We're building a small CoreXY 3D printer for a firm that rents printers to schools and workshops. I need its X axis as a linear slide module, the unit that carries the print head from side to side. These get hard use: pupils shove the head about, prints jam, and the firm's staff fix things between hires with a few hand tools. The printer is open-framed and lives indoors. We'll make 3,000 a year.

The module fits between two Y carriages whose faces are 190 mm apart. I'll shape and drill those carriages and place the belt idlers to suit you. I need at least 135 mm of travel. Stay within 55 mm front to back, measured from the head's mounting face, 85 mm top to bottom, and 400 g without the head. The head weighs 0.35 kg, runs at 250 mm/s and accelerates at 5 m/s². It goes on with four M3 screws from the front: two 14 mm apart about its centre, and two more 5 mm higher, 19.2 mm to the left and 18.6 mm to the right. Its ducts need it 11 mm off the face behind. Two 6 mm GT2 belts pull the carriage, so there are four belt ends to hold, at 30 N each. With both motors stalled the pull is 125 N, and it must take that at either end of its travel. It must also take 100 N from a hand at the head's fixings, in any direction. The axis has to find its zero at switch-on through one 3.3 V controller input, and its wiring must unplug, with no soldering in the field.

We have milling, turning, sheet metal and printing in house, and the usual suppliers for moulding, pressing, casting, extruding, plating, springs and catalogue motion parts.

The designer's answer:

## What the axis has to survive

Running loads are small. The moving parts will weigh about 0.15 kg and the head 0.35 kg, so 5 m/s² takes 0.5 × 5 = 2.5 N. Abuse sets the sizes: 125 N into an end stop, and 100 N from a hand at the head's fixings. Belt tension puts 60 N on each side of the carriage, but the two sides cancel once both are tight.

I measure x along the beam, heights from the rail's seat, and depths back from the head's mounting face.

## Sharing out 190 mm

A travel of 135 mm leaves 55 mm for everything on the carriage that passes between the Y carriages. The head's outer fixings and a home switch want a plate 60 mm wide. Between the faces, with 1 mm spare at each end, that would give only 190 - 2 - 60 = 128 mm.

So the wide plate runs in front of the beam and may pass its ends. Only parts about 36 mm wide reach back past the beam's front edge, which gives 190 - 2 - 36 = 152 mm. In return, the plate passes each beam end by 11 mm, and the Y carriages must leave that space free.

## Guide

Plastic wheels of 24 mm, set 25 mm apart, would fit the length. A sideways shove of 3.8 N m would then put 3.8 / 0.025 = 150 N on a wheel, and plastic takes flats. Two 8 mm rods with bushings would carry the load, but the bushings run with clearance and both rods must be set parallel in the Y carriages.

I take a catalogue size-12 miniature ball guide with one short block and light preload. It needs one straight seat and comes sealed and greased. It is rated at rest for 9.5 N m in pitch and yaw and 21.5 N m in roll.

Along one axis, the worst hand load is sideways while the motors hold the belts. On average, the belts lie 38 mm behind the hand and up to 30 mm above it, so the block sees 3.8 and 3.0 N m. Added together, that is 6.8 / 9.5 = 0.72 of its rating. At the right outer fixing, sideways, vertical and fore-and-aft pulls take 0.66, 0.39 and 0.26, so a slanting one reaches √(0.66² + 0.39² + 0.26²) = 0.81.

## Rail under the beam

With the rail on the beam's front face, the plate could bolt straight to the block and the levers would be shorter. But the block's threads are only 3.5 mm deep and would be undone at every service, and crumbs of filament would fall on the rail. I hang the rail under the beam, which roofs it. The price is a separate bracket.

The beam is 6061-T6, 190 x 15 x 9.5 mm, sawn from flat bar and milled. A 2.5 mm shoulder aligns the rail. Under 5 N at mid-span it sags 5 × 190³ / (48 × 69,000 × 970) = 0.01 mm, without counting the rail's stiffness. The rail is 189 mm long, so the Y carriages seat on the beam alone. Each end has two M3 threads on one diagonal and two 2 mm dowel holes on the other, so that dowels and not screw friction resist a downward pull on the head.

## A J-shaped plate and an angle bracket

Belts in front of the beam would put their idlers where the plate passes the beam's ends. So the plate folds back over the beam as a hood, 27 mm deep outside, and the belts clamp to its rear leg.

Plate and hood are one J profile in 6063-T6, 4 mm thick. Bent from sheet, its 3 mm inside radius would risk cracking 4 mm aluminium, and the return leg is longer than the 19 mm opening, which is awkward for a press brake. Milled from solid, it would take a 310 g block for a part of about 56 g. At 3,000 a year, 60 mm lengths need about 180 m of profile, which makes a die reasonable. The hood is milled down to 36 mm.

The bracket is cut from a 6063-T6 angle profile. Its two seats are milled square, with a shoulder for the block's side and a kerb for the plate's lower edge. Four M3 screws hold it to the block. Three M4 screws with spring washers hold the plate, so the plate comes off and the block's joint stays untouched.

## Four belt ends, two clamps

Each clamp takes two belt ends, one on each side of its M3 screw, so the screw presses both alike. Three grooves at 2 mm pitch hold each belt's teeth. A 0.5 mm foot lands on the hood and squeezes the belt's 0.63 mm back. A peg stops the clamp turning while only one belt is tight. At 6,000 a year with fine teeth, these are zinc die castings, nickel plated.

## Stopping 125 N

If the block ran into something at the rail's end, its seals and plastic caps would take the blow. Instead, a turned brass pin on the plate runs in a closed slot in the beam's front edge. The slot is 156.4 mm long and the pin's collar 4.4 mm across, which leaves 152 mm. A 5 mm polyurethane ring touches 0.3 mm before the collar.

The load acts at most 13.8 mm from the plate: 125 × 13.8 = 1.7 N m, or 37 MPa through the threaded foot. The belts pull about 20 mm above the pin and 10 mm behind it, which puts 2.5 and 1.3 N m on the block, 0.40 of its rating.

## Zero, and a lead that unplugs

An optical sensor would need a supply as well as the input. A small limit switch needs two wires, and wired normally closed it reads a broken wire as a trip. Its striker goes on the left Y carriage, 9.9 mm outside the beam's end face. The switch trips 0.5 mm before the solid stop, so 0.2 mm before the buffer touches.

The switch is bought with its lead and a keyed two-pole socket, which snaps into a window in the plate under the hood. The printer's loom plugs in from the front and is tied through two holes.

## Head fixings

Four turned brass standoffs, tapped M3, hold the head 11 mm off the plate. They are pressed in from behind, so a pull on the head bears on their own heads. With 100 N sideways on one tip, the root sees 100 × 11 / 14.6 = 75 MPa. Two smaller posts of the same kind carry the switch.

## Assembly and service

1. Screw the rail to the beam against the shoulder.
2. Slide the block over from its dummy rail and screw on the bracket.
3. Dress the plate on the bench: standoffs, posts, wired switch, stop pin with buffer, clamps.
4. Offer the plate up from the front, with the pin in its slot, and fit the three M4 screws.
5. In the printer, dowel and bolt the beam, then clamp the belts.

One 2.5 mm hex key fits every screw we put in except the switch's two M2 screws, which have cross recesses.

## Check against the brief

- **Travel, 135 mm:** met, 152 mm between stops and 151.4 mm clear of the buffer.
- **Room, 55 and 85 mm:** met, 48.3 mm front to back and 73 mm top to bottom.
- **Mass, 400 g:** met on an estimate of 335 g, to be weighed.
- **190 mm gap, head's screws and 11 mm offset:** met; the beam is 190 mm long, and the M3 standoffs are 11 mm tall, two 14 mm apart and two 5 mm higher at 19.2 and 18.6 mm.
- **Four belt ends, 30 N each:** not shown; the grip of three teeth is to be tested.
- **250 mm/s and 5 m/s²:** met; the guide allows about 3 m/s, and 2.5 N is small beside the belts' 30 N each.
- **125 N at either end:** guide and pin hold by calculation; the pin's M4 screw and the belts' grip are to be tested.
- **100 N at the fixings:** the guide holds, at 0.81 of its rating; the standoffs' press fit is to be tested.
- **Zero through one input, lead unplugs:** drawn so, but the buyer must confirm that the head leaves the socket's front clear, 20 mm above the rail's seat.
- **3,000 a year:** the profiles, turned parts and castings suit it.

Weak spots still open:

- A head jammed at its fixings with both motors pulling loads the guide to 125 × (38 + 30) mm = 8.5 N m, 0.9 of its rating. A jam lower down, at the nozzle, is worse, and passes the rating from 8 mm lower. The printer must cut the motors before the pull builds up, which is to be agreed with the buyer.
- The striker needs setting to about 0.2 mm, so the Y carriage must make it adjustable.
- With the plate off, only seal drag keeps the block on the rail. A clip for servicing must be added.
- Steel rail and aluminium beam bow as they warm: for 10 K, up to 1.5 × 13×10⁻⁶ × 10 / 17.5 × 190² / 8 = 0.05 mm. I have to ask whether the first layer allows that.

design.py (build123d, millimetres) builds the pieces and their assembly, and ends with product, the parts list, where each made piece names the folder of its shop programs.

FILE: design.py
"""Linear rail slide module: the X axis of a CoreXY printer, on a size-12 catalogue ball guide."""
import math

from build123d import *


# Metric threads: size -> pitch, and clearance hole
PITCH = {2: 0.4, 3: 0.5, 4: 0.7}
CLEAR = {2: 2.2, 3: 3.4, 4: 4.5}
LOW, FROM_LEFT = (Align.CENTER, Align.MIN), (Align.MIN, Align.CENTER)
ON_FLOOR = (Align.CENTER, Align.CENTER, Align.MIN)

# Beam. Beam and guide pieces are drawn with x across, y above the rail seat and z along the stroke
BEAM_L, BEAM_W = 190, 15
BEAM_T = 9.5
BEAM_Z = 34.8  # its centre line above the standoff tips
RAIL_SHOULDER = 2.5
HOLE_PITCH, HOLE_COUNT, FIRST_HOLE = 25, 8, 10
HOLES = [FIRST_HOLE + k * HOLE_PITCH - BEAM_L / 2 for k in range(HOLE_COUNT)]
MOUTH_D = 3.3  # the left hole is wider at its mouth
MOUTH_DEPTH = 1
# Each end face takes a Y carriage on two M3 screws and two dowels, crosswise; places are from the face's middle
END_SCREWS, END_THREAD, END_DRILL = [(4.5, 1.75), (-4.5, -1.75)], 7, 8.5
END_DOWELS, DOWEL_D, DOWEL_DEPTH = [(5, -2.25), (-5, 2.25)], 2, 5

# End stops: a pin on the carriage runs in a slot in the beam's lower edge. Its buffer meets the slot's end first, and gives 0.3 until its collar lands
STROKE, STOP_Y, SLOT_W, SLOT_DEPTH = 152, -BEAM_T / 2, 6.5, 4.5
STOP_D, STOP_GAP, STOP_THREAD, STOP_DRILL = 8, 1, 7.5, 9.3  # its foot, which ends STOP_GAP short of the beam
COLLAR_D, COLLAR_L, STEM_D, BARB_D, BARB_L = 4.4, 2.5, 3, 3.8, 0.5
BUFFER_D, BUFFER_L = 5, 2
SLOT_L = STROKE + COLLAR_D

# The guide is a catalogue MGN12C with light preload: rail, block, balls, caps and seals come assembled and greased from its maker.
# It bears 2.84 kN running and 3.92 kN at rest, 21.5 N m in roll and 9.5 N m in pitch and yaw, and is 13 high within 0.04.
# Rail: MGN12 width, height and fixing holes
RAIL_W, RAIL_H, RAIL_EDGE = 12, 8, 0.4
RAIL_L = BEAM_L - 1  # cut to minus, so that the Y carriages seat on the beam alone
RAIL_HOLE, RAIL_CBORE, RAIL_CBORE_DEPTH = 3.5, 6, 4.5
RELIEF_W, RELIEF_X = 1, 4.2  # the groove in which the ball retainer runs

# Ball circuits: 3/32 inch balls, without play, in Gothic arches of 0.52 d with contact at 45 degrees
BALL_D, BALLS_IN_CIRCUIT = 2.381, 23
BALL_TIE = 0.3  # the loose balls of a circuit are drawn as one piece
ROW_X, ROW_Y = 6.2, 5.8
RACE_R, CONTACT, RACE_LEAD = 1.24, 45, 1.2  # the block's raceways open out over RACE_LEAD at each end
ARCH = (RACE_R - BALL_D / 2) * math.sin(math.radians(CONTACT))
TURN_R, PASSAGE_D = 2.2, 2.7
TURN_X = ROW_X + TURN_R
RETURN_X = TURN_X + TURN_R

# Block body: MGN12C, 27 wide and 13 high, M3 x 3.5 deep on 15 x 20
BLOCK_X = 5  # along the beam, from its middle
BODY_L, BODY_W, BODY_EDGE = 21.7, 27, 0.6
BODY_LOW, BODY_TOP = 3, 13
CHANNEL_W, CHANNEL_TOP = 13.3, 8.3
RUN_OUT_X = 7.7  # grease groove behind the balls
TOP_RELIEF_W, TOP_RELIEF = 13, 0.3
MOUNT_ALONG, MOUNT_ACROSS, MOUNT_THREAD, MOUNT_DRILL = 15, 20, 3.5, 4.6
CAP_SCREW_X = 6
CAP_SCREW_Y, CAP_THREAD, CAP_DRILL = 10.5, 5.4, 6.4

# End cap, turn guide, seal and ball retainer
CAP_T, CAP_W, CAP_EDGE = 5, 26, 0.5
CAP_LOW, CAP_TOP = 3.2, 12.5
CAP_GAP, CAP_R = 0.2, 0.5  # gap to the rail, inside corners
TONGUE_R = 1.1  # the scoop in the rail's raceway, on which the turn's outer wall runs out
PORT_D, DUCT_W, DUCT_DEPTH, DUCT_Y = 1.2, 0.6, 0.4, 9.2  # grease way
NOSE_R, NOSE_LOW, GUIDE_PLAY = 1.5, 4.2, 0.05
SEAL_T, SEAL_SEAT = 1, 0.15  # the screws seat on a steel plate inside the rubber, which is left undrawn
LIP_T, LIP_W, LIP_PRESS = 0.25, 1, 0.04
WIRE_D, WIRE_X, WIRE_BEND, WIRE_GROOVE, HOOK_L = 0.5, 4.65, 0.8, 0.6, 1.2
HOOK_X = CAP_W / 2 - WIRE_GROOVE / 2
WIRE_Z = BODY_L / 2 + CAP_T - WIRE_GROOVE / 2

# Carriage plate and its hood, cut from a J profile. Carriage pieces are drawn as they stand, with x from the hood's middle
CARRIAGE_X = 6
PLATE_W, PLATE_T, PLATE_CORNER, NECK_R = 60, 4, 3, 0.5
HOOD_W, HOOD_H, BEND_R = 36, 27, 3
PLATE_NEAR, PLATE_FAR, HOOD_Y, LEG_END = -28, 29, -42, -11
STANDOFF_D, STANDOFF_L = 5.3, 11
PLATE_Z = STANDOFF_L
PLATE_BACK = PLATE_Z + PLATE_T
HOOD_Z = PLATE_Z + HOOD_H
STOP_FOOT = BEAM_Z - BEAM_W / 2 - STOP_GAP - PLATE_BACK
HOT_END_Y, SHROUD_Y = 5, 0  # their heads lie clear of the bracket's seat
STANDOFFS = [(-19.2, SHROUD_Y), (-7, HOT_END_Y), (7, HOT_END_Y), (18.6, SHROUD_Y)]  # M3; the inner pair suits a hot end with holes 14 apart
STANDOFF_HOLE, STANDOFF_HEAD, STANDOFF_THREAD, STANDOFF_DRILL = 5.5, 7, 7, 8.5
PRESS, LEAD_IN, HEAD_T, HEAD_SEAT, HEAD_PLAY = 0.08, 0.3, 0.6, 0.7, 0.2  # standoffs and posts: a knurled band in a reamed hole, and a sunk head
PLATE_SCREW_PITCH = 11.5
PLATE_SCREW_Y = 22
PLATE_SCREWS = [(k * PLATE_SCREW_PITCH, PLATE_SCREW_Y) for k in (-1, 0, 1)]
TIE_D, TIE_HOLES = 4, [(24, -22), (24, -13)]  # for the tie that holds the printer's loom

# Block bracket, cut from an angle profile
BRACKET_TOP = BEAM_Z + BODY_W / 2
BRACKET_T, BLOCK_SHOULDER, BRACKET_R = 5, 4, 0.5
HEEL_TOP = BEAM_Z - BODY_W / 2
KERB_W, KERB_H = 2, 2  # the plate's far edge lies against it
RIB_W = 1.3
RIB_H, RIB_R = 0.5, 1.75
BLOCK_SCREWS = [(BLOCK_X - CARRIAGE_X + i * MOUNT_ALONG / 2, BEAM_Z + j * MOUNT_ACROSS / 2) for i in (-1, 1) for j in (-1, 1)]

# Belt anchors: GT2 belt, pitch 2, 6 wide, one on each side of the screw. They stand open; the belts are the printer's
ANCHOR_W, ANCHOR_T, ANCHOR_R, ANCHOR_SPAN, ANCHOR_GAP = 7, 2.6, 1, 29, 1
ANCHOR_Y, ANCHOR_NEAR, ANCHOR_FAR = -25, 10, 14  # its screw, and its two ends from there
FOOT_W, FOOT_L, FOOT_R, FOOT_H = 2.8, 6.6, 0.8, 0.5  # one turn seats the foot, and squeezes the belts' backs from 0.63 to 0.5
KEY_Y, KEY_D, KEY_L, KEY_HOLE = 11.2, 2.5, 3.5, 2.7  # a peg in the return leg keeps the teeth square to the belts
BELT_PITCH, GROOVE_W, GROOVE_DEPTH, GROOVE_COUNT = 2, 1.1, 1, 3
SIDE_DRAFT, DIE_DRAFT = 1, 3
ANCHORS = [(k * ANCHOR_SPAN / 2, ANCHOR_Y) for k in (-1, 1)]

# Home switch: subminiature, 19.8 x 10.2 x 6.4, holes 9.5 apart; drawn from the middle between its holes
SWITCH_X, SWITCH_H, SWITCH_T, SWITCH_BASE, SWITCH_EDGE, SWITCH_R = -21.1, 10.2, 6.4, 2.6, 1, 1.5
SWITCH_Y, SWITCH_L, SWITCH_PITCH, SWITCH_HOLE = -18.5, 19.8, 9.5, 2.35
SWITCH_NOSE = SWITCH_BASE - SWITCH_H
PRETRAVEL, OVERRUN = 0.3, 0.5  # it trips OVERRUN before the stop pin's collar lands, which leaves 0.2 of the plunger's stroke
PAD_T, PAD_W = 0.2, 1.6
PLUNGER_W, PLUNGER_OUT, PLUNGER_R = 4.1, 1, 0.6
PLUNGER_T, PLUNGER_Y, PLUNGER_IN, PLUNGER_STROKE, PLUNGER_PLAY = 2, -2.3, 2, 1, 0.2
LUG_W = 3.2
LUG_L, LUG_T, LUG_HOLE, LUG_PITCH = 3.5, 0.5, 1.4, 8
LEAD_D, SLEEVE_FROM, SLEEVE_L, SLEEVE_WALL = 1.2, 0.6, 6, 0.3  # its wires, and the heat-shrink sleeves on their joints
POST_D, POST_L = 4.2, 4.5
POST_HOLE, POST_HEAD, POST_THREAD, POST_DRILL = 4.5, 5.8, 4.6, 5.5
POSTS = [(SWITCH_X, SWITCH_Y + k * SWITCH_PITCH / 2) for k in (-1, 1)]
SWITCH_Z = PLATE_BACK + POST_L

# Socket on the switch's lead: 2 poles at 2.5. It snaps into the plate from the back, and the printer's loom plugs in at the front
SOCKET_X, SOCKET_Y, SOCKET_L, SOCKET_W, SOCKET_H, SOCKET_WALL = 8, -20, 12, 8, 6.2, 0.9
SOCKET_FLANGE, SOCKET_KEY, SOCKET_MOUTH, SOCKET_PLAY = 1, 1, 6, 0.2
ARM_W, ARM_T, ARM_GAP, ARM_ROOT, LATCH_L, LATCH_H = 3, 0.8, 0.7, 1.5, 1.5, 0.6
POLE_PITCH, POLE_W, POLE_FROM, POLE_L = 2.5, 0.64, 1.5, 7.5
ARM_SPAN = SOCKET_W + 2 * (ARM_GAP + ARM_T)
WINDOW_W, WINDOW_L, WINDOW_R = SOCKET_H + SOCKET_PLAY, ARM_SPAN + SOCKET_PLAY, 1.5
RECESS_L, RECESS_DEPTH = 14, 1.8  # in the plate's front, for the latches

# Ratings: the print head, the pull of one belt, and both motors stalled against a stop
PAYLOAD_KG, BELT_NEWTONS, STALL_NEWTONS = 0.35, 30, 125

# Bought fasteners; all but the plate screws, which have split washers, come with a patch of thread lock
CAP_HEAD_D, CAP_HEAD_H, CAP_HEAD_R, CAP_SOCKET, HEX_KEY = 5.5, 3, 0.4, 1.65, 2.5  # ISO 4762 M3
BUTTON_D, BUTTON_H, BUTTON_RIM, BUTTON_FLAT, BUTTON_R, BUTTON_SOCKET = 7.6, 2.2, 0.4, 4, 4.4, 1.4  # ISO 7380 M4
WAFER_D, WAFER_H, WAFER_L, CROSS_L, CROSS_W, CROSS_DEPTH = 4, 0.5, 10, 1.6, 0.4, 0.9  # M2, thin flat head
WASHER_D, WASHER_BORE, WASHER_T = 9, 4.3, 0.8  # ISO 7089 M4
SPLIT_D, SPLIT_BORE, SPLIT_T, SPLIT_GAP, SPLIT_ANGLE, SPLIT_TURN = 7.6, 4.1, 1, 1, 30, 12  # JIS B 1251 No. 2, M4
SUNK_D, SUNK_SOCKET, SUNK_SEAT = 8.96, 1.9, 0.1  # ISO 10642 M4, and how far it lies below the face
SMALL_EDGE = 0.15
RAIL_SCREW_L, SHORT_SCREW_L, PLATE_SCREW_L, STOP_SCREW_L = 10, 8, 12, 10


def raceways(toward, wider=0):
    """Both Gothic arches, with their points toward the rail (-1) or the block (1)."""
    with BuildSketch() as arches:
        with Locations((ROW_X - toward * ARCH, ROW_Y - ARCH)):
            Circle(RACE_R + wider)
        with Locations((ROW_X - toward * ARCH, ROW_Y + ARCH)):
            Circle(RACE_R + wider, mode=Mode.INTERSECT)
        mirror(about=Plane.YZ)
    return arches.sketch


def rail_section(inset=0):
    """The rail's outline, with its faces moved in by inset."""
    with BuildSketch() as section:
        Rectangle(RAIL_W - 2 * inset, RAIL_H - inset, align=LOW)
        chamfer(section.vertices(), RAIL_EDGE)
        add(raceways(-1, inset), mode=Mode.SUBTRACT)
        with both_sides(ROW_X, ROW_Y):
            Rectangle(2 * (ROW_X - RELIEF_X), RELIEF_W, mode=Mode.SUBTRACT)
    return section.sketch


def cap_outline():
    with BuildSketch() as outline:
        with Locations((0, CAP_LOW)):
            Rectangle(CAP_W, CAP_TOP - CAP_LOW, align=LOW)
        chamfer(outline.vertices(), CAP_EDGE)
    return outline.sketch


def both_sides(x, y):
    return Locations((-x, y), (x, y))


def drill_point(d):
    """Height of the 118 degree cone at the floor of a drilled hole."""
    return d / 2 / math.tan(math.radians(59))


def tapped_hole(size, thread, drilled, point=True):
    """A blind tapped hole that runs down from z = 0."""
    core = size - PITCH[size]
    with BuildPart() as hole:
        with BuildSketch(Plane.XZ):
            Polygon((0, 0), (0, -drilled - point * drill_point(core)), (core / 2, -drilled), (core / 2, -thread), (size / 2, -thread), (size / 2, 0), align=None)
        revolve(axis=Axis.Z)
    return hole.part


def make_beam():
    with BuildPart() as beam:
        with BuildSketch():
            with Locations((0, -BEAM_T)):
                Rectangle(BEAM_W, BEAM_T, align=LOW)
            with Locations(((RAIL_W + BEAM_W) / 4, 0)):  # datum shoulder for the rail
                Rectangle((BEAM_W - RAIL_W) / 2, RAIL_SHOULDER, align=LOW)
        extrude(amount=BEAM_L / 2, both=True)
        with Locations(Plane.XZ.offset(BEAM_T)):
            with Locations(*[(0, z) for z in HOLES]):
                Hole(3 / 2)
            with Locations((0, HOLES[0])):
                Hole(MOUTH_D / 2, MOUTH_DEPTH)
        with BuildSketch(Plane.YZ.offset(BEAM_W / 2)):  # the stop pin's slot
            with Locations((STOP_Y, 0)):
                SlotOverall(SLOT_L, SLOT_W, rotation=90)
        extrude(amount=-SLOT_DEPTH, mode=Mode.SUBTRACT)
        for way in (1, -1):
            with Locations(Plane((0, -BEAM_T / 2, way * BEAM_L / 2), x_dir=(way, 0, 0), z_dir=(0, 0, way))):
                with Locations(*END_SCREWS):
                    add(tapped_hole(3, END_THREAD, END_DRILL), mode=Mode.SUBTRACT)
                with Locations(*END_DOWELS):
                    CounterSinkHole(DOWEL_D / 2, DOWEL_D / 2 + LEAD_IN, DOWEL_DEPTH, 90)
    return beam.part


def make_rail():
    with BuildPart() as rail:
        extrude(rail_section(), amount=RAIL_L / 2, both=True)
        with Locations(Plane.ZX.offset(RAIL_H)):
            with Locations(*[(z, 0) for z in HOLES]):
                CounterBoreHole(RAIL_HOLE / 2, RAIL_CBORE / 2, RAIL_CBORE_DEPTH)
    return rail.part


def make_block_body():
    with BuildPart() as body:
        with BuildSketch() as section:
            with Locations((0, BODY_LOW)):
                Rectangle(BODY_W, BODY_TOP - BODY_LOW, align=LOW)
            chamfer(section.vertices(), BODY_EDGE)
            Rectangle(CHANNEL_W, CHANNEL_TOP, align=LOW, mode=Mode.SUBTRACT)
            add(raceways(1), mode=Mode.SUBTRACT)
            with Locations((0, ROW_Y)):
                Rectangle(2 * RUN_OUT_X, RELIEF_W, mode=Mode.SUBTRACT)
            with both_sides(RETURN_X, ROW_Y):
                Circle(PASSAGE_D / 2, mode=Mode.SUBTRACT)
            with Locations((0, BODY_TOP)):  # leaves two lands to grind
                Rectangle(TOP_RELIEF_W, 2 * TOP_RELIEF, mode=Mode.SUBTRACT)
        extrude(amount=BODY_L / 2, both=True)
        with Locations(Plane.ZX.offset(BODY_TOP)), GridLocations(MOUNT_ALONG, MOUNT_ACROSS, 2, 2):
            add(tapped_hole(3, MOUNT_THREAD, MOUNT_DRILL, point=False), mode=Mode.SUBTRACT)
        for end in (Plane.XY.offset(BODY_L / 2), Plane.XY.rotated((0, 180, 0)).offset(BODY_L / 2)):
            with Locations(end):
                with both_sides(CAP_SCREW_X, CAP_SCREW_Y):
                    add(tapped_hole(2, CAP_THREAD, CAP_DRILL), mode=Mode.SUBTRACT)
                with both_sides(ROW_X, ROW_Y):
                    Cone(BALL_D / 2 - GUIDE_PLAY, PASSAGE_D / 2, RACE_LEAD, align=(Align.CENTER, Align.CENTER, Align.MAX), mode=Mode.SUBTRACT)
    return body.part


def ball_turns(filled):
    """The room that the balls sweep in both turns; filled, it takes in the room of the guide's nose too."""
    with BuildPart() as turns:
        with BuildSketch():
            with Locations((RETURN_X, ROW_Y)):
                Circle(PASSAGE_D / 2)
            if filled:
                with Locations((TURN_X + TURN_R / 2, ROW_Y)):
                    Rectangle(TURN_R, PASSAGE_D)
        revolve(axis=Axis((TURN_X, 0, 0), (0, 1, 0)), revolution_arc=-180)
        mirror(about=Plane.YZ)
    return turns.part


def grease_duct():
    """From the port to both turns, under the turn guide."""
    with BuildPart() as duct:
        with BuildSketch(Plane.XY.offset(NOSE_R)):
            with Locations((0, DUCT_Y)):
                Rectangle(2 * TURN_X + DUCT_W, DUCT_W)
                Rectangle(DUCT_W, CAP_SCREW_Y - DUCT_Y, align=LOW)
            with both_sides(TURN_X, ROW_Y):
                Rectangle(DUCT_W, DUCT_Y - ROW_Y, align=LOW)
        extrude(amount=DUCT_DEPTH)
    return duct.part


def cap_hollow():
    """All that is open toward the block body: rail way, guide recess, ball turns and grease duct."""
    with BuildPart() as hollow:
        with BuildSketch():
            RectangleRounded(RAIL_W + 2 * CAP_GAP, RAIL_H + CAP_GAP, CAP_R, align=LOW)
            with both_sides(ROW_X, ROW_Y):
                Circle(TONGUE_R, mode=Mode.SUBTRACT)
        extrude(amount=CAP_T)
        add(ball_turns(filled=True))
        with BuildSketch(Plane.XZ.offset(-ROW_Y)) as recess:
            Rectangle(2 * (TURN_X + NOSE_R + GUIDE_PLAY), NOSE_R, align=LOW)
            fillet(recess.vertices().group_by(Axis.Y)[-1], CAP_R)
        extrude(amount=ROW_Y - BODY_TOP)
        with BuildSketch(Plane.ZX.offset(NOSE_LOW - GUIDE_PLAY)):  # seats for the feet of the noses
            with Locations((0, -TURN_X), (0, TURN_X)):
                Circle(NOSE_R + GUIDE_PLAY)
            split(bisect_by=Plane.YZ)
        extrude(amount=ROW_Y - NOSE_LOW)
        add(grease_duct())
    return hollow.part


def retainer_grooves():
    """The grooves in which the retainers cross the cap's outer face and hook round its sides."""
    with BuildPart() as grooves:
        with BuildSketch(Plane.XZ.offset(-ROW_Y)):
            with Locations((0, CAP_T - HOOK_L - WIRE_GROOVE)):
                Rectangle(BODY_W, CAP_T, align=LOW)
            with both_sides((WIRE_X + HOOK_X) / 2, 0):
                RectangleRounded(HOOK_X - WIRE_X - WIRE_GROOVE, 2 * (CAP_T - WIRE_GROOVE), WIRE_BEND - WIRE_GROOVE / 2, mode=Mode.SUBTRACT)
        extrude(amount=WIRE_GROOVE / 2, both=True)
    return grooves.part


def make_end_cap():
    with BuildPart() as cap:
        extrude(cap_outline(), amount=CAP_T)
        add(cap_hollow(), mode=Mode.SUBTRACT)
        with Locations(Plane.XY.offset(CAP_T)):
            with both_sides(CAP_SCREW_X, CAP_SCREW_Y):
                Hole(CLEAR[2] / 2)
            with Locations((0, CAP_SCREW_Y)):
                Hole(PORT_D / 2)
        add(retainer_grooves(), mode=Mode.SUBTRACT)
    return cap.part


def make_turn_guide():
    roof = ROW_Y + PASSAGE_D / 2 + GUIDE_PLAY
    with BuildPart() as guide:
        with BuildSketch():
            with Locations((0, roof)):
                Rectangle(2 * (TURN_X + NOSE_R), CAP_TOP - roof, align=LOW)
            RectangleRounded(RAIL_W + 2 * CAP_GAP, RAIL_H + CAP_GAP, CAP_R, align=LOW, mode=Mode.SUBTRACT)
            with both_sides(CAP_SCREW_X, CAP_SCREW_Y):
                Circle(CLEAR[2] / 2, mode=Mode.SUBTRACT)
        extrude(amount=NOSE_R)
        rim = guide.edges().group_by(Axis.Z)[-1].group_by(Axis.X)
        fillet(rim[0] + rim[-1], CAP_R)
        with BuildSketch(Plane.ZX.offset(NOSE_LOW)):  # noses: the inner walls of the turns
            with Locations((0, -TURN_X), (0, TURN_X)):
                Circle(NOSE_R)
            split(bisect_by=Plane.YZ)
        extrude(amount=roof - NOSE_LOW)
        add(ball_turns(filled=False), mode=Mode.SUBTRACT)
    return guide.part


def make_end_seal():
    with BuildPart() as seal:
        extrude(cap_outline(), amount=SEAL_T)
        extrude(rail_section(LIP_PRESS), amount=SEAL_T, mode=Mode.SUBTRACT)  # the lip follows the rail into its raceways and grooves
        with BuildSketch():  # thins the lip, so that it bends
            RectangleRounded(RAIL_W + 2 * LIP_W, RAIL_H + LIP_W, LIP_W, align=LOW)
        extrude(amount=SEAL_T - LIP_T, mode=Mode.SUBTRACT)
        with Locations(Plane.XY.offset(SEAL_T)):
            with both_sides(CAP_SCREW_X, CAP_SCREW_Y):
                CounterBoreHole(CLEAR[2] / 2, WAFER_D / 2 + GUIDE_PLAY, SEAL_SEAT)
            with Locations((0, CAP_SCREW_Y)):
                Hole(PORT_D / 2)
    return seal.part


def ball_centres():
    """(across, along) from the middle of one circuit: load row, right turn, return bore, left turn."""
    turn = math.pi * TURN_R
    in_turn = 2 * TURN_R * math.asin(BALL_D / 2 / TURN_R)  # a ball takes more of the path in a turn
    slots = [BODY_L / BALL_D, turn / in_turn]
    centres = []
    for k in range(BALLS_IN_CIRCUIT):
        back, s = divmod((k + 0.5) * 2 * sum(slots) / BALLS_IN_CIRCUIT, sum(slots))
        angle = math.pi * max(s - slots[0], 0) / slots[1]
        across, along = -TURN_R * math.cos(angle), min(s * BALL_D, BODY_L) - BODY_L / 2 + TURN_R * math.sin(angle)
        centres.append((-across, -along) if back else (across, along))
    return centres


def make_ball_circuit():
    with BuildPart() as circuit:
        with BuildSketch(Plane.XZ):
            SlotCenterToCenter(BODY_L, 2 * TURN_R + BALL_TIE, rotation=90)
            SlotCenterToCenter(BODY_L, 2 * TURN_R - BALL_TIE, rotation=90, mode=Mode.SUBTRACT)
        extrude(amount=BALL_TIE / 2, both=True)
        with Locations(Plane.XZ), Locations(*ball_centres()):
            Sphere(BALL_D / 2)
    return circuit.part


def make_ball_retainer():
    with BuildPart() as wire:
        with BuildLine(Plane.XZ) as path:
            FilletPolyline((HOOK_X, HOOK_L - WIRE_Z), (HOOK_X, -WIRE_Z), (WIRE_X, -WIRE_Z), (WIRE_X, WIRE_Z), (HOOK_X, WIRE_Z), (HOOK_X, WIRE_Z - HOOK_L), radius=WIRE_BEND)
        with BuildSketch(Plane((HOOK_X, 0, HOOK_L - WIRE_Z))):
            Circle(WIRE_D / 2)
        sweep(path=path.wire())
    return wire.part


def bracket_corners(stock=0):
    """The angle profile as (y, z, radius); stock is what the extrusion has on the faces that are milled."""
    near, back, far, foot = BODY_TOP - BLOCK_SHOULDER, BODY_TOP + BRACKET_T, PLATE_FAR + KERB_W, PLATE_BACK - KERB_H
    return [(near, PLATE_BACK - stock, 0), (PLATE_FAR - stock, PLATE_BACK - stock, 0), (PLATE_FAR - stock, foot, 0), (far, foot, BRACKET_R),
            (far, HEEL_TOP, BRACKET_R), (back, HEEL_TOP, BRACKET_R), (back, BRACKET_TOP, BRACKET_R),
            (BODY_TOP - RIB_H, BRACKET_TOP, 0), (BODY_TOP - RIB_H, HEEL_TOP + stock, 0), (near, HEEL_TOP + stock, 0)]


def make_block_bracket():
    with BuildPart() as bracket:
        with BuildSketch(Plane.YZ) as section:
            Polygon(*[(y, z) for y, z, _ in bracket_corners()], align=None)
            fillet([section.vertices().sort_by_distance((y, z))[0] for y, z, r in bracket_corners() if r], BRACKET_R)
        extrude(amount=HOOD_W / 2, both=True)
        with BuildSketch(Plane.XZ.offset(-BODY_TOP)):  # the block's seat, which leaves a rib at the right edge
            with Locations((HOOD_W / 2 - RIB_W, HEEL_TOP)):
                RectangleRounded(2 * HOOD_W, 2 * BODY_W, RIB_R, align=(Align.MAX, Align.MIN))
        extrude(amount=RIB_H, mode=Mode.SUBTRACT)
        with Locations(Plane.XZ.offset(-BODY_TOP)), Locations(*BLOCK_SCREWS):
            Hole(CLEAR[3] / 2)
        with Locations(*PLATE_SCREWS):
            Hole(4 / 2, HOOD_Z)
    return bracket.part


def pillar_seat(hole, head):
    """Counterbore, lead-in and reamed hole for a pillar; they run down from z = 0."""
    with BuildPart() as seat:
        with BuildSketch(Plane.XZ):
            Polygon((0, 0), (0, -PLATE_T), (hole / 2, -PLATE_T), (hole / 2, -HEAD_SEAT - LEAD_IN), (hole / 2 + LEAD_IN, -HEAD_SEAT),
                    ((head + HEAD_PLAY) / 2, -HEAD_SEAT), ((head + HEAD_PLAY) / 2, 0), align=None)
        revolve(axis=Axis.Z)
    return seat.part


def make_carriage_plate():
    with BuildPart() as plate:
        with BuildSketch(Plane.XY.offset(PLATE_Z)) as face:
            with Locations((0, PLATE_NEAR)):
                Rectangle(PLATE_W, PLATE_FAR - PLATE_NEAR, align=LOW)
            chamfer(face.vertices(), PLATE_CORNER)
            with Locations((0, HOOD_Y + BEND_R + PLATE_T)):
                Rectangle(HOOD_W, -HOOD_Y, align=LOW)
            fillet([v for v in face.vertices() if math.isclose(abs(v.X), HOOD_W / 2) and math.isclose(v.Y, PLATE_NEAR)], NECK_R)
        extrude(amount=PLATE_T)
        with BuildSketch(Plane.YZ):  # the hood, whose return leg takes the belts
            with Locations((HOOD_Y, PLATE_Z + HOOD_H / 2)):
                RectangleRounded(-2 * HOOD_Y, HOOD_H, BEND_R + PLATE_T, align=FROM_LEFT)
            with Locations((HOOD_Y + PLATE_T, PLATE_Z + HOOD_H / 2)):
                RectangleRounded(-2 * HOOD_Y, HOOD_H - 2 * PLATE_T, BEND_R, align=FROM_LEFT, mode=Mode.SUBTRACT)
            split(bisect_by=Plane.YZ.offset(LEG_END), keep=Keep.BOTTOM)
        extrude(amount=HOOD_W / 2, both=True)
        with Locations(*[Location((x, y, PLATE_Z), (180, 0, 0)) for x, y in POSTS]):
            add(pillar_seat(POST_HOLE, POST_HEAD), mode=Mode.SUBTRACT)
        with Locations(Plane.XY.offset(PLATE_BACK)):
            with Locations(*STANDOFFS):
                add(pillar_seat(STANDOFF_HOLE, STANDOFF_HEAD), mode=Mode.SUBTRACT)
            for places, d in ((PLATE_SCREWS, CLEAR[4]), (TIE_HOLES, TIE_D)):
                with Locations(*places):
                    Hole(d / 2, PLATE_T)
        with Locations(Plane.XY.offset(HOOD_Z)):
            with Locations(*ANCHORS):
                Hole(3 / 2, PLATE_T)
                with Locations((0, KEY_Y)):
                    Hole(KEY_HOLE / 2, PLATE_T)
        with Locations(Location((0, STOP_Y, PLATE_Z), (180, 0, 0))):
            CounterSinkHole(CLEAR[4] / 2, SUNK_D / 2 + SUNK_SEAT, PLATE_T, 90)
        for length, depth in ((WINDOW_L, PLATE_T), (RECESS_L, RECESS_DEPTH)):  # the socket's window
            with BuildSketch(Plane.XY.offset(PLATE_Z)):
                with Locations((SOCKET_X, SOCKET_Y)):
                    RectangleRounded(WINDOW_W, length, WINDOW_R)
            extrude(amount=depth, mode=Mode.SUBTRACT)
    return plate.part


def pillar(d, length, hole, head, size, thread, drilled):
    """A tapped pillar that stands on z = 0. It is pressed through the plate from below, up to its head."""
    band, neck = (hole + PRESS) / 2, HEAD_SEAT - PLATE_T
    with BuildPart() as part:
        with BuildSketch(Plane.XZ):
            Polygon((0, length), (0, neck - HEAD_T), (head / 2, neck - HEAD_T), (head / 2, neck), (band, neck), (band, -LEAD_IN), (d / 2, 0), (d / 2, length), align=None)
        revolve(axis=Axis.Z)
        with Locations((0, 0, length)):
            add(tapped_hole(size, thread, drilled), mode=Mode.SUBTRACT)
    return part.part


def make_standoff():
    return pillar(STANDOFF_D, STANDOFF_L, STANDOFF_HOLE, STANDOFF_HEAD, 3, STANDOFF_THREAD, STANDOFF_DRILL)


def make_switch_post():
    return pillar(POST_D, POST_L, POST_HOLE, POST_HEAD, 2, POST_THREAD, POST_DRILL)


def make_stop_pin():
    stem = STOP_FOOT + COLLAR_L
    barb = stem + BUFFER_L
    with BuildPart() as pin:
        with BuildSketch(Plane.XZ):
            Polygon((0, 0), (STOP_D / 2 - LEAD_IN, 0), (STOP_D / 2, LEAD_IN), (STOP_D / 2, STOP_FOOT), (COLLAR_D / 2, STOP_FOOT), (COLLAR_D / 2, stem), (STEM_D / 2, stem),
                    (STEM_D / 2, barb), (BARB_D / 2, barb), (BARB_D / 2, barb + BARB_L - LEAD_IN), (BARB_D / 2 - LEAD_IN, barb + BARB_L), (0, barb + BARB_L), align=None)
        revolve(axis=Axis.Z)
        with Locations(Rot(180, 0, 0)):
            add(tapped_hole(4, STOP_THREAD, STOP_DRILL), mode=Mode.SUBTRACT)
    return pin.part


def make_stop_buffer():
    with BuildPart() as buffer:
        Cylinder(BUFFER_D / 2, BUFFER_L, align=ON_FLOOR)
        Hole(STEM_D / 2)
    return buffer.part


def make_belt_anchor():
    with BuildPart() as anchor:
        with BuildSketch(Plane.XY.offset(ANCHOR_T)):
            with Locations((0, -ANCHOR_NEAR)):
                RectangleRounded(ANCHOR_W, ANCHOR_NEAR + ANCHOR_FAR, ANCHOR_R, align=LOW)
        extrude(amount=-ANCHOR_T, taper=SIDE_DRAFT)
        with BuildSketch(Plane.XZ):
            with GridLocations(BELT_PITCH, 0, GROOVE_COUNT, 1):
                Trapezoid(GROOVE_W, GROOVE_DEPTH, 90 - DIE_DRAFT, align=LOW)
        extrude(amount=ANCHOR_FAR, both=True, mode=Mode.SUBTRACT)
        with BuildSketch(Plane.XY.offset(GROOVE_DEPTH)):
            with Locations((0, KEY_Y)):
                Circle(KEY_D / 2)
        extrude(amount=-GROOVE_DEPTH - KEY_L, taper=SIDE_DRAFT)
        chamfer(anchor.edges().sort_by(Axis.Z)[0], LEAD_IN)
        with BuildSketch(Plane.XY.offset(GROOVE_DEPTH)):
            RectangleRounded(FOOT_W, FOOT_L, FOOT_R)
        extrude(amount=-GROOVE_DEPTH - FOOT_H, taper=SIDE_DRAFT)
        with BuildSketch(Plane.XY.offset(ANCHOR_T)):
            Circle(CLEAR[3] / 2)
        extrude(amount=-ANCHOR_T - FOOT_H, taper=-DIE_DRAFT, mode=Mode.SUBTRACT)
    return anchor.part


def make_switch_case():
    with BuildPart() as case:
        with BuildSketch(Plane.XY.offset(PAD_T)) as side:
            with Locations((SWITCH_BASE, 0)):
                Rectangle(SWITCH_H, SWITCH_L, align=(Align.MAX, Align.CENTER))
            chamfer(side.vertices().group_by(Axis.X)[0], SWITCH_EDGE)
            fillet(side.vertices().group_by(Axis.X)[0], SWITCH_R)
        extrude(amount=SWITCH_T - 2 * PAD_T)
        with BuildSketch():  # raised pads beside the plunger
            with Locations((SWITCH_NOSE + SWITCH_EDGE, PLUNGER_Y)):
                Rectangle(PAD_W, 3 * PLUNGER_T)
        extrude(amount=SWITCH_T)
        with BuildSketch():  # feet round the fixing holes
            with GridLocations(0, SWITCH_PITCH, 1, 2):
                Circle(POST_D / 2)
        extrude(amount=PAD_T)
        with GridLocations(0, SWITCH_PITCH, 1, 2):
            Hole(SWITCH_HOLE / 2)
        with Locations((SWITCH_NOSE, PLUNGER_Y, SWITCH_T / 2)):
            Box(2 * (PLUNGER_IN + PLUNGER_STROKE), PLUNGER_T + PLUNGER_PLAY, PLUNGER_W + PLUNGER_PLAY, mode=Mode.SUBTRACT)
    return case.part


def make_switch_plunger():
    with BuildPart() as plunger:
        with BuildSketch() as side:
            with Locations((-PLUNGER_OUT, 0)):
                Rectangle(PLUNGER_OUT + PLUNGER_IN, PLUNGER_T, align=FROM_LEFT)
            fillet(side.vertices().group_by(Axis.X)[0], PLUNGER_R)
        extrude(amount=PLUNGER_W / 2, both=True)
    return plunger.part


def make_switch_lug():
    with BuildPart() as lug:
        with BuildSketch(Plane.XZ) as blade:
            Rectangle(LUG_L, LUG_W, align=FROM_LEFT)
            fillet(blade.vertices().group_by(Axis.X)[-1], LUG_HOLE / 2)
            with Locations((LUG_L - LUG_W / 2, 0)):
                Circle(LUG_HOLE / 2, mode=Mode.SUBTRACT)
        extrude(amount=LUG_T / 2, both=True)
    return lug.part


def make_lug_sleeve():
    with BuildPart() as sleeve:
        with BuildSketch(Plane.YZ.offset(SLEEVE_FROM)):
            RectangleRounded(LEAD_D + 2 * SLEEVE_WALL, LUG_W + 2 * SLEEVE_WALL, 2 * SLEEVE_WALL)
        extrude(amount=SLEEVE_L)
        with BuildSketch(Plane.YZ):
            Rectangle(LUG_T, LUG_W)
        extrude(amount=LUG_L, mode=Mode.SUBTRACT)
        with BuildSketch(Plane.YZ.offset(LUG_L)):
            Circle(LEAD_D / 2)
        extrude(amount=SLEEVE_L, mode=Mode.SUBTRACT)
    return sleeve.part


def make_lead_socket():
    """It stands on its mouth; the flanges lie on the plate's back, and the latches in the recess of its front."""
    inner, outer = ARM_SPAN / 2 - ARM_T, ARM_SPAN / 2
    with BuildPart() as socket:
        Box(SOCKET_H, SOCKET_W, SOCKET_L, align=ON_FLOOR)
        with Locations((0, 0, PLATE_T)):
            Box(SOCKET_H + 2 * SOCKET_FLANGE, SOCKET_W, SOCKET_FLANGE, align=ON_FLOOR)
        with BuildSketch(Plane.YZ):  # two springy arms with their latches
            Polygon((inner, 0), (outer, 0), (outer + LATCH_H, LATCH_L), (outer, LATCH_L), (outer, SOCKET_L), (SOCKET_W / 2, SOCKET_L),
                    (SOCKET_W / 2, SOCKET_L - ARM_ROOT), (inner, SOCKET_L - ARM_ROOT), align=None)
            mirror(about=Plane.YZ)
        extrude(amount=ARM_W / 2, both=True)
        with BuildSketch() as way:  # two cut corners key the plug
            Rectangle(SOCKET_H - 2 * SOCKET_WALL, SOCKET_W - 2 * SOCKET_WALL)
            chamfer(way.vertices().group_by(Axis.X)[-1], SOCKET_KEY)
        extrude(amount=SOCKET_MOUTH, mode=Mode.SUBTRACT)
        with BuildSketch():
            with GridLocations(0, POLE_PITCH, 1, 2):
                Rectangle(POLE_W, POLE_W)
        extrude(amount=SOCKET_L, mode=Mode.SUBTRACT)
        with Locations((0, 0, SOCKET_L)), GridLocations(0, POLE_PITCH, 1, 2):
            Hole((LEAD_D + SOCKET_PLAY) / 2, SOCKET_L - POLE_FROM - POLE_L)
    return socket.part


def make_socket_contact():
    with BuildPart() as contact:
        Box(POLE_W, POLE_W, POLE_L, align=ON_FLOOR)
    return contact.part


def shank(size, length):
    with BuildPart() as rod:
        with BuildSketch():
            Circle(size / 2)
        extrude(amount=-length)
        chamfer(rod.edges().sort_by(Axis.Z)[0], 0.6 * PITCH[size])
    return rod.part


def make_cap_screw(length):
    with BuildPart() as screw:
        Cylinder(CAP_HEAD_D / 2, CAP_HEAD_H, align=ON_FLOOR)
        fillet(screw.edges().sort_by(Axis.Z)[-1], CAP_HEAD_R)
        with BuildSketch(Plane.XY.offset(CAP_HEAD_H)):
            RegularPolygon(HEX_KEY / 2, 6, major_radius=False)
        extrude(amount=-CAP_SOCKET, mode=Mode.SUBTRACT)
        add(shank(3, length))
    return screw.part


def make_button_screw():
    rim, crown = (BUTTON_D / 2, BUTTON_RIM), (BUTTON_FLAT / 2, BUTTON_H)
    with BuildPart() as screw:
        with BuildSketch(Plane.XZ):
            with BuildLine():
                Polyline(crown, (0, BUTTON_H), (0, 0), (BUTTON_D / 2, 0), rim)
                RadiusArc(rim, crown, -BUTTON_R)
            make_face()
        revolve(axis=Axis.Z)
        with BuildSketch(Plane.XY.offset(BUTTON_H)):
            RegularPolygon(HEX_KEY / 2, 6, major_radius=False)
        extrude(amount=-BUTTON_SOCKET, mode=Mode.SUBTRACT)
        add(shank(4, PLATE_SCREW_L))
    return screw.part


def make_sunk_screw():
    with BuildPart() as screw:
        Cone(4 / 2, SUNK_D / 2, (SUNK_D - 4) / 2, align=(Align.CENTER, Align.CENTER, Align.MAX))
        add(shank(4, STOP_SCREW_L))
        with BuildSketch():
            RegularPolygon(HEX_KEY / 2, 6, major_radius=False)
        extrude(amount=-SUNK_SOCKET, mode=Mode.SUBTRACT)
    return screw.part


def make_wafer_screw():
    with BuildPart() as screw:
        Cylinder(WAFER_D / 2, WAFER_H, align=ON_FLOOR)
        chamfer(screw.edges().sort_by(Axis.Z)[-1], SMALL_EDGE)
        add(shank(2, WAFER_L))
        with BuildSketch(Plane.XY.offset(WAFER_H)):
            Rectangle(CROSS_L, CROSS_W)
            Rectangle(CROSS_W, CROSS_L)
        extrude(amount=-CROSS_DEPTH, mode=Mode.SUBTRACT)
    return screw.part


def make_washer():
    with BuildPart() as washer:
        Cylinder(WASHER_D / 2, WASHER_T, align=ON_FLOOR)
        Hole(WASHER_BORE / 2)
    return washer.part


def make_split_washer():
    """As it lies under the tight screw, pressed flat"""
    with BuildPart() as washer:
        Cylinder(SPLIT_D / 2, SPLIT_T, align=ON_FLOOR)
        Hole(SPLIT_BORE / 2)
        with BuildSketch(Plane.XZ):
            with Locations((0, SPLIT_T / 2)):
                Rectangle(SPLIT_GAP, 2 * SPLIT_T, rotation=SPLIT_ANGLE)
        extrude(amount=SPLIT_D, mode=Mode.SUBTRACT)
    return washer.part

if __name__ == "__main__":
    on_beam = Location((0, 0, BEAM_Z), (0, 90, 0))
    on_block = Pos(BLOCK_X, 0, 0) * on_beam
    block_ends = [on_block * Rot(0, turn, 0) * Pos(0, 0, BODY_L / 2) for turn in (180, 0)]
    on_carriage = Pos(CARRIAGE_X, 0, 0)
    on_switch = on_carriage * Pos(SWITCH_X, SWITCH_Y, SWITCH_Z)
    on_socket = on_carriage * Pos(SOCKET_X, SOCKET_Y, PLATE_Z)
    on_stop = on_carriage * Pos(0, STOP_Y, PLATE_BACK)
    head_far, head_down = Rot(-90, 0, 0), Rot(0, 180, 0)

    circuit, cap, guide, seal, retainer = make_ball_circuit(), make_end_cap(), make_turn_guide(), make_end_seal(), make_ball_retainer()
    standoff, post, anchor = make_standoff(), make_switch_post(), make_belt_anchor()
    lug, sleeve, contact = make_switch_lug(), make_lug_sleeve(), make_socket_contact()
    rail_screw, short_screw = make_cap_screw(RAIL_SCREW_L), make_cap_screw(SHORT_SCREW_L)
    button, wafer, washer, split_washer = make_button_screw(), make_wafer_screw(), make_washer(), make_split_washer()

    assembly = Compound(children=[
        on_beam * make_beam(),  # Beam-1
        on_beam * make_rail(),  # Rail-1
        *[on_beam * Pos(0, RAIL_H - RAIL_CBORE_DEPTH, z) * head_far * rail_screw for z in HOLES],  # Rail screw
        on_block * make_block_body(),  # Block body-1
        *[on_block * Rot(0, turn, 0) * Pos(TURN_X, ROW_Y, 0) * circuit for turn in (180, 0)],  # Ball circuit
        *[end * guide for end in block_ends],  # Turn guide
        *[end * cap for end in block_ends],  # End cap
        *[on_block * Pos(0, ROW_Y, 0) * Rot(0, turn, 0) * retainer for turn in (180, 0)],  # Ball retainer
        *[end * Pos(0, 0, CAP_T) * seal for end in block_ends],  # End seal
        *[end * Pos(k * CAP_SCREW_X, CAP_SCREW_Y, CAP_T + SEAL_T - SEAL_SEAT) * wafer for end in block_ends for k in (-1, 1)],  # Seal screw
        on_carriage * make_block_bracket(),  # Block bracket-1
        *[on_carriage * Pos(x, BODY_TOP + BRACKET_T, z) * head_far * short_screw for x, z in BLOCK_SCREWS],  # Block screw
        on_carriage * make_carriage_plate(),  # Carriage plate-1
        *[on_carriage * Pos(x, y, PLATE_Z) * head_down * washer for x, y in PLATE_SCREWS],  # Washer
        *[on_carriage * Pos(x, y, PLATE_Z - WASHER_T) * Rot(0, 0, SPLIT_TURN) * head_down * split_washer for x, y in PLATE_SCREWS],  # Split washer
        *[on_carriage * Pos(x, y, PLATE_Z - WASHER_T - SPLIT_T) * head_down * button for x, y in PLATE_SCREWS],  # Plate screw
        *[on_carriage * Pos(x, y, PLATE_Z) * head_down * standoff for x, y in STANDOFFS],  # Standoff
        on_stop * make_stop_pin(),  # Stop pin-1
        on_stop * Pos(0, 0, STOP_FOOT + COLLAR_L) * make_stop_buffer(),  # Stop buffer-1
        on_stop * Pos(0, 0, SUNK_SEAT - PLATE_T) * head_down * make_sunk_screw(),  # Stop screw-1
        *[on_carriage * Pos(x, y, HOOD_Z + ANCHOR_GAP) * anchor for x, y in ANCHORS],  # Belt anchor
        *[on_carriage * Pos(x, y, HOOD_Z + ANCHOR_GAP + ANCHOR_T) * short_screw for x, y in ANCHORS],  # Anchor screw
        *[on_carriage * Pos(x, y, PLATE_BACK) * post for x, y in POSTS],  # Switch post
        on_switch * make_switch_case(),  # Limit switch-1
        on_switch * Pos(SWITCH_NOSE, PLUNGER_Y, SWITCH_T / 2) * make_switch_plunger(),  # Switch plunger-1
        *[on_switch * Pos(SWITCH_BASE, k * LUG_PITCH, SWITCH_T / 2) * lug for k in (-1, 0, 1)],  # Switch lug
        *[on_switch * Pos(SWITCH_BASE, k * LUG_PITCH, SWITCH_T / 2) * sleeve for k in (-1, 1)],  # Lug sleeve
        *[on_carriage * Pos(x, y, SWITCH_Z + SWITCH_T - PAD_T) * wafer for x, y in POSTS],  # Switch screw
        on_socket * make_lead_socket(),  # Lead socket-1
        *[on_socket * Pos(0, k * POLE_PITCH / 2, POLE_FROM) * contact for k in (-1, 1)],  # Socket contact
    ])

    def copies(name, count):
        return [f"{name}-{k + 1}" for k in range(count)]

    def thread(size, start, end, male=False):
        return {"male": male, "d": size, "pitch": PITCH[size], "from": start, "to": end}

    def put(names, way, travel=20):
        return {"put": names, "from": way, "travel": travel}

    def wire(side, colour):
        """From a switch lug, through its sleeve and over a bow, down into a contact of the socket."""
        lug_x, lug_y, lug_z = CARRIAGE_X + SWITCH_X + SWITCH_BASE, SWITCH_Y + side * LUG_PITCH, SWITCH_Z + SWITCH_T / 2
        pole_x, pole_y, back, bow = CARRIAGE_X + SOCKET_X, SOCKET_Y + side * POLE_PITCH / 2, PLATE_Z + SOCKET_L, 4 * LEAD_D
        return {"d": LEAD_D, "finish": colour, "through": [
            ["carriage", [lug_x + LUG_L, lug_y, lug_z], RIGHT],
            ["carriage", [lug_x + SLEEVE_FROM + SLEEVE_L, lug_y, lug_z], RIGHT],
            ["carriage", [pole_x - bow, pole_y, back + bow], RIGHT],
            ["carriage", [pole_x, pole_y, back], DOWN],
            ["carriage", [pole_x, pole_y, PLATE_Z + POLE_FROM + POLE_L], DOWN]]}

    LEFT, RIGHT, FAR, DOWN, UP = [-1, 0, 0], [1, 0, 0], [0, 1, 0], [0, 0, -1], [0, 0, 1]
    home, far_end = -STROKE / 2 - CARRIAGE_X, STROKE / 2 - CARRIAGE_X
    anodised, steel, plated, green = "#eaeade anodised aluminium", "#c2c2d1 steel", "#ecece4 nickel", "#56dd84 plastic"
    ball_guide = f"miniature linear guide MGN12C, one block on a rail of {RAIL_L}, light preload Z1, sealed and greased"
    switch = "subminiature limit switch, SPDT, gold contacts, 0.1 A 30 V, pin plunger, pre-wired"
    loom_socket = "keyed 2-pole snap-in panel socket, 2.5 mm pitch, 3 A, crimped on the switch's lead"
    block = ["Block body-1", *copies("Ball circuit", 2), *copies("Turn guide", 2), *copies("End cap", 2), *copies("Ball retainer", 2), *copies("End seal", 2), *copies("Seal screw", 4)]
    wired_switch = ["Limit switch-1", *copies("Switch lug", 3), *copies("Lug sleeve", 2), "Lead socket-1", *copies("Socket contact", 2)]
    block_threads = [thread(3, [i * MOUNT_ACROSS / 2, BODY_TOP, j * MOUNT_ALONG / 2], [i * MOUNT_ACROSS / 2, BODY_TOP - MOUNT_THREAD, j * MOUNT_ALONG / 2]) for i in (-1, 1) for j in (-1, 1)]
    cap_threads = [thread(2, [i * CAP_SCREW_X, CAP_SCREW_Y, j * BODY_L / 2], [i * CAP_SCREW_X, CAP_SCREW_Y, j * (BODY_L / 2 - CAP_THREAD)]) for i in (-1, 1) for j in (-1, 1)]
    wafer_screw = {"finish": "stainless steel", "material": "stainless steel 304", "grams": 0.3, "threads": [thread(2, [0, 0, 0], [0, 0, -WAFER_L], male=True)]}

    product = {
        "name": "Linear rail slide module",
        "yearly": 3000,
        "part_of": "CoreXY 3D printer",
        "stands": False,
        "mounted": ["Beam-1"],
        "pieces": {
            "Beam": {"folder": "beam", "material": "aluminium 6061-T6", "finish": anodised},
            "Block bracket": {"folder": "block_bracket", "material": "aluminium 6063-T6", "finish": anodised},
            "Carriage plate": {"folder": "carriage_plate", "material": "aluminium 6063-T6", "finish": anodised},
            "Standoff": {"folder": "standoff", "material": "brass C360", "finish": plated},
            "Switch post": {"folder": "switch_post", "material": "brass C360", "finish": plated},
            "Belt anchor": {"folder": "belt_anchor", "material": "zinc", "finish": plated},
            "Stop pin": {"folder": "stop_pin", "material": "brass C360", "finish": plated},
            "Rail": {"bought": ball_guide, "finish": steel, "material": "hardened stainless steel 440C", "grams": 123},
            "Block body": {"bought": ball_guide, "finish": steel, "material": "hardened stainless steel 440C", "grams": 28, "threads": block_threads + cap_threads},
            "Ball circuit": {"bought": ball_guide, "finish": "chrome", "material": "hardened stainless steel 440C", "grams": 1.3},
            "End cap": {"bought": ball_guide, "finish": green, "material": "acetal (POM)", "grams": 0.7},
            "Turn guide": {"bought": ball_guide, "finish": green, "material": "acetal (POM)", "grams": 0.2},
            "End seal": {"bought": ball_guide, "finish": "#ff2d2b rubber", "material": "rubber NBR", "grams": 0.4},
            "Ball retainer": {"bought": ball_guide, "finish": "stainless steel", "material": "stainless spring steel 301", "grams": 0.07, "flexible": True},
            "Seal screw": {"bought": ball_guide, **wafer_screw},
            "Stop buffer": {"bought": f"polyurethane tube {BUFFER_D} x {STEM_D}, 95 Shore A, cut {BUFFER_L} long", "finish": "black rubber", "material": "TPU", "grams": 0.03},
            "Stop screw": {"bought": f"ISO10642 M4x{STOP_SCREW_L}, thread lock", "finish": plated},
            "Rail screw": {"bought": f"ISO4762 M3x{RAIL_SCREW_L}, thread lock", "finish": steel},
            "Block screw": {"bought": f"ISO4762 M3x{SHORT_SCREW_L}, thread lock", "finish": plated},
            "Anchor screw": {"bought": f"ISO4762 M3x{SHORT_SCREW_L}, thread lock", "finish": plated},
            "Plate screw": {"bought": f"ISO7380 M4x{PLATE_SCREW_L}", "finish": plated},
            "Washer": {"bought": "ISO7089 M4", "finish": plated},
            "Split washer": {"bought": "split spring lock washer M4, JIS B 1251", "finish": plated, "material": "spring steel", "grams": 0.3},
            "Switch screw": {"bought": f"wafer head screw M2x{WAFER_L}, thread lock", **wafer_screw},
            "Limit switch": {"bought": switch, "finish": "#eaeade plastic", "material": "PBT-GF30 V0", "grams": 1.6},
            "Switch plunger": {"bought": switch, "finish": "#ff1a14 plastic", "material": "acetal (POM)", "grams": 0.04},
            "Switch lug": {"bought": switch, "finish": "silver", "material": "brass C260", "grams": 0.04},
            "Lug sleeve": {"bought": switch, "finish": "black plastic", "material": "LDPE", "grams": 0.03},
            "Lead socket": {"bought": loom_socket, "finish": "white plastic", "material": "PA6 V0", "grams": 0.8},
            "Socket contact": {"bought": loom_socket, "finish": "tin", "material": "brass C260", "grams": 0.025},
        },
        "bodies": {
            "beam": ["Beam-1", "Rail-1", *copies("Rail screw", HOLE_COUNT)],
            "carriage": [*block, "Block bracket-1", *copies("Block screw", 4), "Carriage plate-1", *copies("Washer", 3), *copies("Split washer", 3), *copies("Plate screw", 3), *copies("Standoff", 4),
                         "Stop pin-1", "Stop buffer-1", "Stop screw-1", *copies("Belt anchor", 2), *copies("Anchor screw", 2), *copies("Switch post", 2), *wired_switch, *copies("Switch screw", 2)],
            "plunger": ["Switch plunger-1"],
        },
        "joins": [
            *[[name, "Carriage plate-1", "press"] for name in copies("Standoff", 4) + copies("Switch post", 2)],  # knurled
            ["Stop buffer-1", "Stop pin-1", "snap"],
            ["Lead socket-1", "Carriage plate-1", "snap"],
        ],
        # At each stop, hood and bracket stay 1 inside the beam's end face. Only plate and switch pass it, by 11 and below the beam, clear of a Y carriage's seat.
        # The switch's striker is on the printer's left Y carriage, 9.9 outside that face
        "joints": [
            {"name": "x axis", "type": "slide", "on": "beam", "moves": "carriage", "at": [BLOCK_X, ROW_Y, BEAM_Z], "axis": RIGHT, "range": [home, far_end]},
            {"name": "home switch", "type": "slide", "on": "carriage", "moves": "plunger", "at": [CARRIAGE_X + SWITCH_X + SWITCH_NOSE, SWITCH_Y + PLUNGER_Y, SWITCH_Z + SWITCH_T / 2], "axis": RIGHT, "range": [0, PLUNGER_STROKE]},
        ],
        "stops": [
            {"joint": "x axis", "at": home, "between": ["Stop pin-1", "Beam-1"]},
            {"joint": "x axis", "at": far_end, "between": ["Stop pin-1", "Beam-1"]},
        ],
        "bends": [["Stop buffer-1", "Beam-1"]],
        "tools": [{"on": "Standoff-2", "at": [CARRIAGE_X + STANDOFFS[1][0], HOT_END_Y, 0], "payload_kg": PAYLOAD_KG}],
        "carries": [{"on": ["Standoff-2", "Standoff-3"], "newtons": round(9.81 * PAYLOAD_KG, 1), "way": FAR}],  # in the printer, +y is down
        # Supply: the controller's home input, pulled up to 3.3 V, 1 mA; it comes by the printer's loom, which plugs into the lead socket at the plate's front.
        # Home switch, normally closed: contact 2 (input) -> blue wire -> NC lug -> COM lug -> black wire -> contact 1 (ground).
        # Motors, drivers and belts are the printer's; the module has no motor, brake or encoder.
        "cables": [wire(-1, "black PVC"), wire(1, "blue PVC")],
        "order": [
            {"put": ["Beam-1"]},
            put(["Rail-1"], FAR),
            put(copies("Rail screw", HOLE_COUNT), FAR),
            put(block, RIGHT, 120),  # it comes on a plastic dummy rail, and slides over from there
            put(["Block bracket-1"], FAR),
            put(copies("Block screw", 4), FAR),
            {"group": "plate", "steps": [
                {"put": ["Carriage plate-1"]},
                put(copies("Standoff", 4), UP),
                put(copies("Switch post", 2), DOWN),
                {"put": [*wired_switch, "Switch plunger-1"], "path": [[0, 0, PLATE_T + 1], [0, 60, 0]]},  # wired beforehand: in at the open side of the hood, then down
                put(copies("Switch screw", 2), UP),
                {"group": "stop", "steps": [{"put": ["Stop pin-1"]}, put(["Stop buffer-1"], UP)]},
                put(["@stop"], UP),
                put(["Stop screw-1"], DOWN),
                put(copies("Belt anchor", 2), UP),
                put(copies("Anchor screw", 2), UP)]},
            put(["@plate"], DOWN, 45),
            *[{"group": f"screw set {k}", "steps": [{"put": [f"Plate screw-{k}"]}, put([f"Split washer-{k}"], UP), put([f"Washer-{k}"], UP)]} for k in (1, 2, 3)],
            *[put([f"@screw set {k}"], DOWN) for k in (2, 1, 3)],
        ],
        "show": [
            {"move": {"x axis": home + OVERRUN + PRETRAVEL}, "seconds": 1.2},
            {"move": {"x axis": home + OVERRUN, "home switch": PRETRAVEL}, "seconds": 0.3},
            {"move": {"x axis": home, "home switch": PRETRAVEL + OVERRUN}, "seconds": 0.2},
            {"move": {"x axis": home + OVERRUN + PRETRAVEL, "home switch": 0}, "seconds": 0.3},
            {"move": {"x axis": far_end - 1}, "seconds": 1.2},
            {"move": {"x axis": -50}, "seconds": 0.8},
            {"move": {"x axis": 40}, "seconds": 0.7},
            {"move": {"x axis": -25}, "seconds": 0.6},
            {"move": {"x axis": 0}, "seconds": 0.6},
        ],
        "tolerances": {  # the dowels are set from the rail's seat and shoulder, the stop pin from the edge that lies on the bracket's kerb
            "Beam": {"general": "ISO 2768-fH", "datums": [[0, 0, 0], [RAIL_W / 2, RAIL_SHOULDER / 2, 0]], "features": [
                {"at": [way * x, y - BEAM_T / 2, way * (BEAM_L - DOWEL_DEPTH) / 2], "d": DOWEL_D, "size": "H7", "position": 0.1} for way in (1, -1) for x, y in END_DOWELS]},
            "Carriage plate": {"general": "ISO 2768-mK", "datums": [[0, HOT_END_Y, PLATE_BACK], [0, PLATE_FAR, PLATE_Z + PLATE_T / 2]], "features": [
                {"at": [x, y, PLATE_BACK - 1], "d": CLEAR[4], "size": "H12", "position": 0.2} for x, y in [*PLATE_SCREWS, (0, STOP_Y)]]},
        },
        "spec": {
            "size": [BEAM_L, None, BRACKET_TOP],
            "grams": 335,
            "mates": [["Standoff-2", "M3"], ["Beam-1", "M3"]],
            "loads": [{"on": "Belt anchor-1", "newtons": 2 * BELT_NEWTONS, "way": LEFT}, {"on": "Belt anchor-2", "newtons": 2 * BELT_NEWTONS, "way": RIGHT},
                      {"on": "Stop pin-1", "newtons": STALL_NEWTONS, "way": RIGHT, "at": [CARRIAGE_X - COLLAR_D / 2, STOP_Y, PLATE_BACK + STOP_FOOT + COLLAR_L]}],
        },
    }
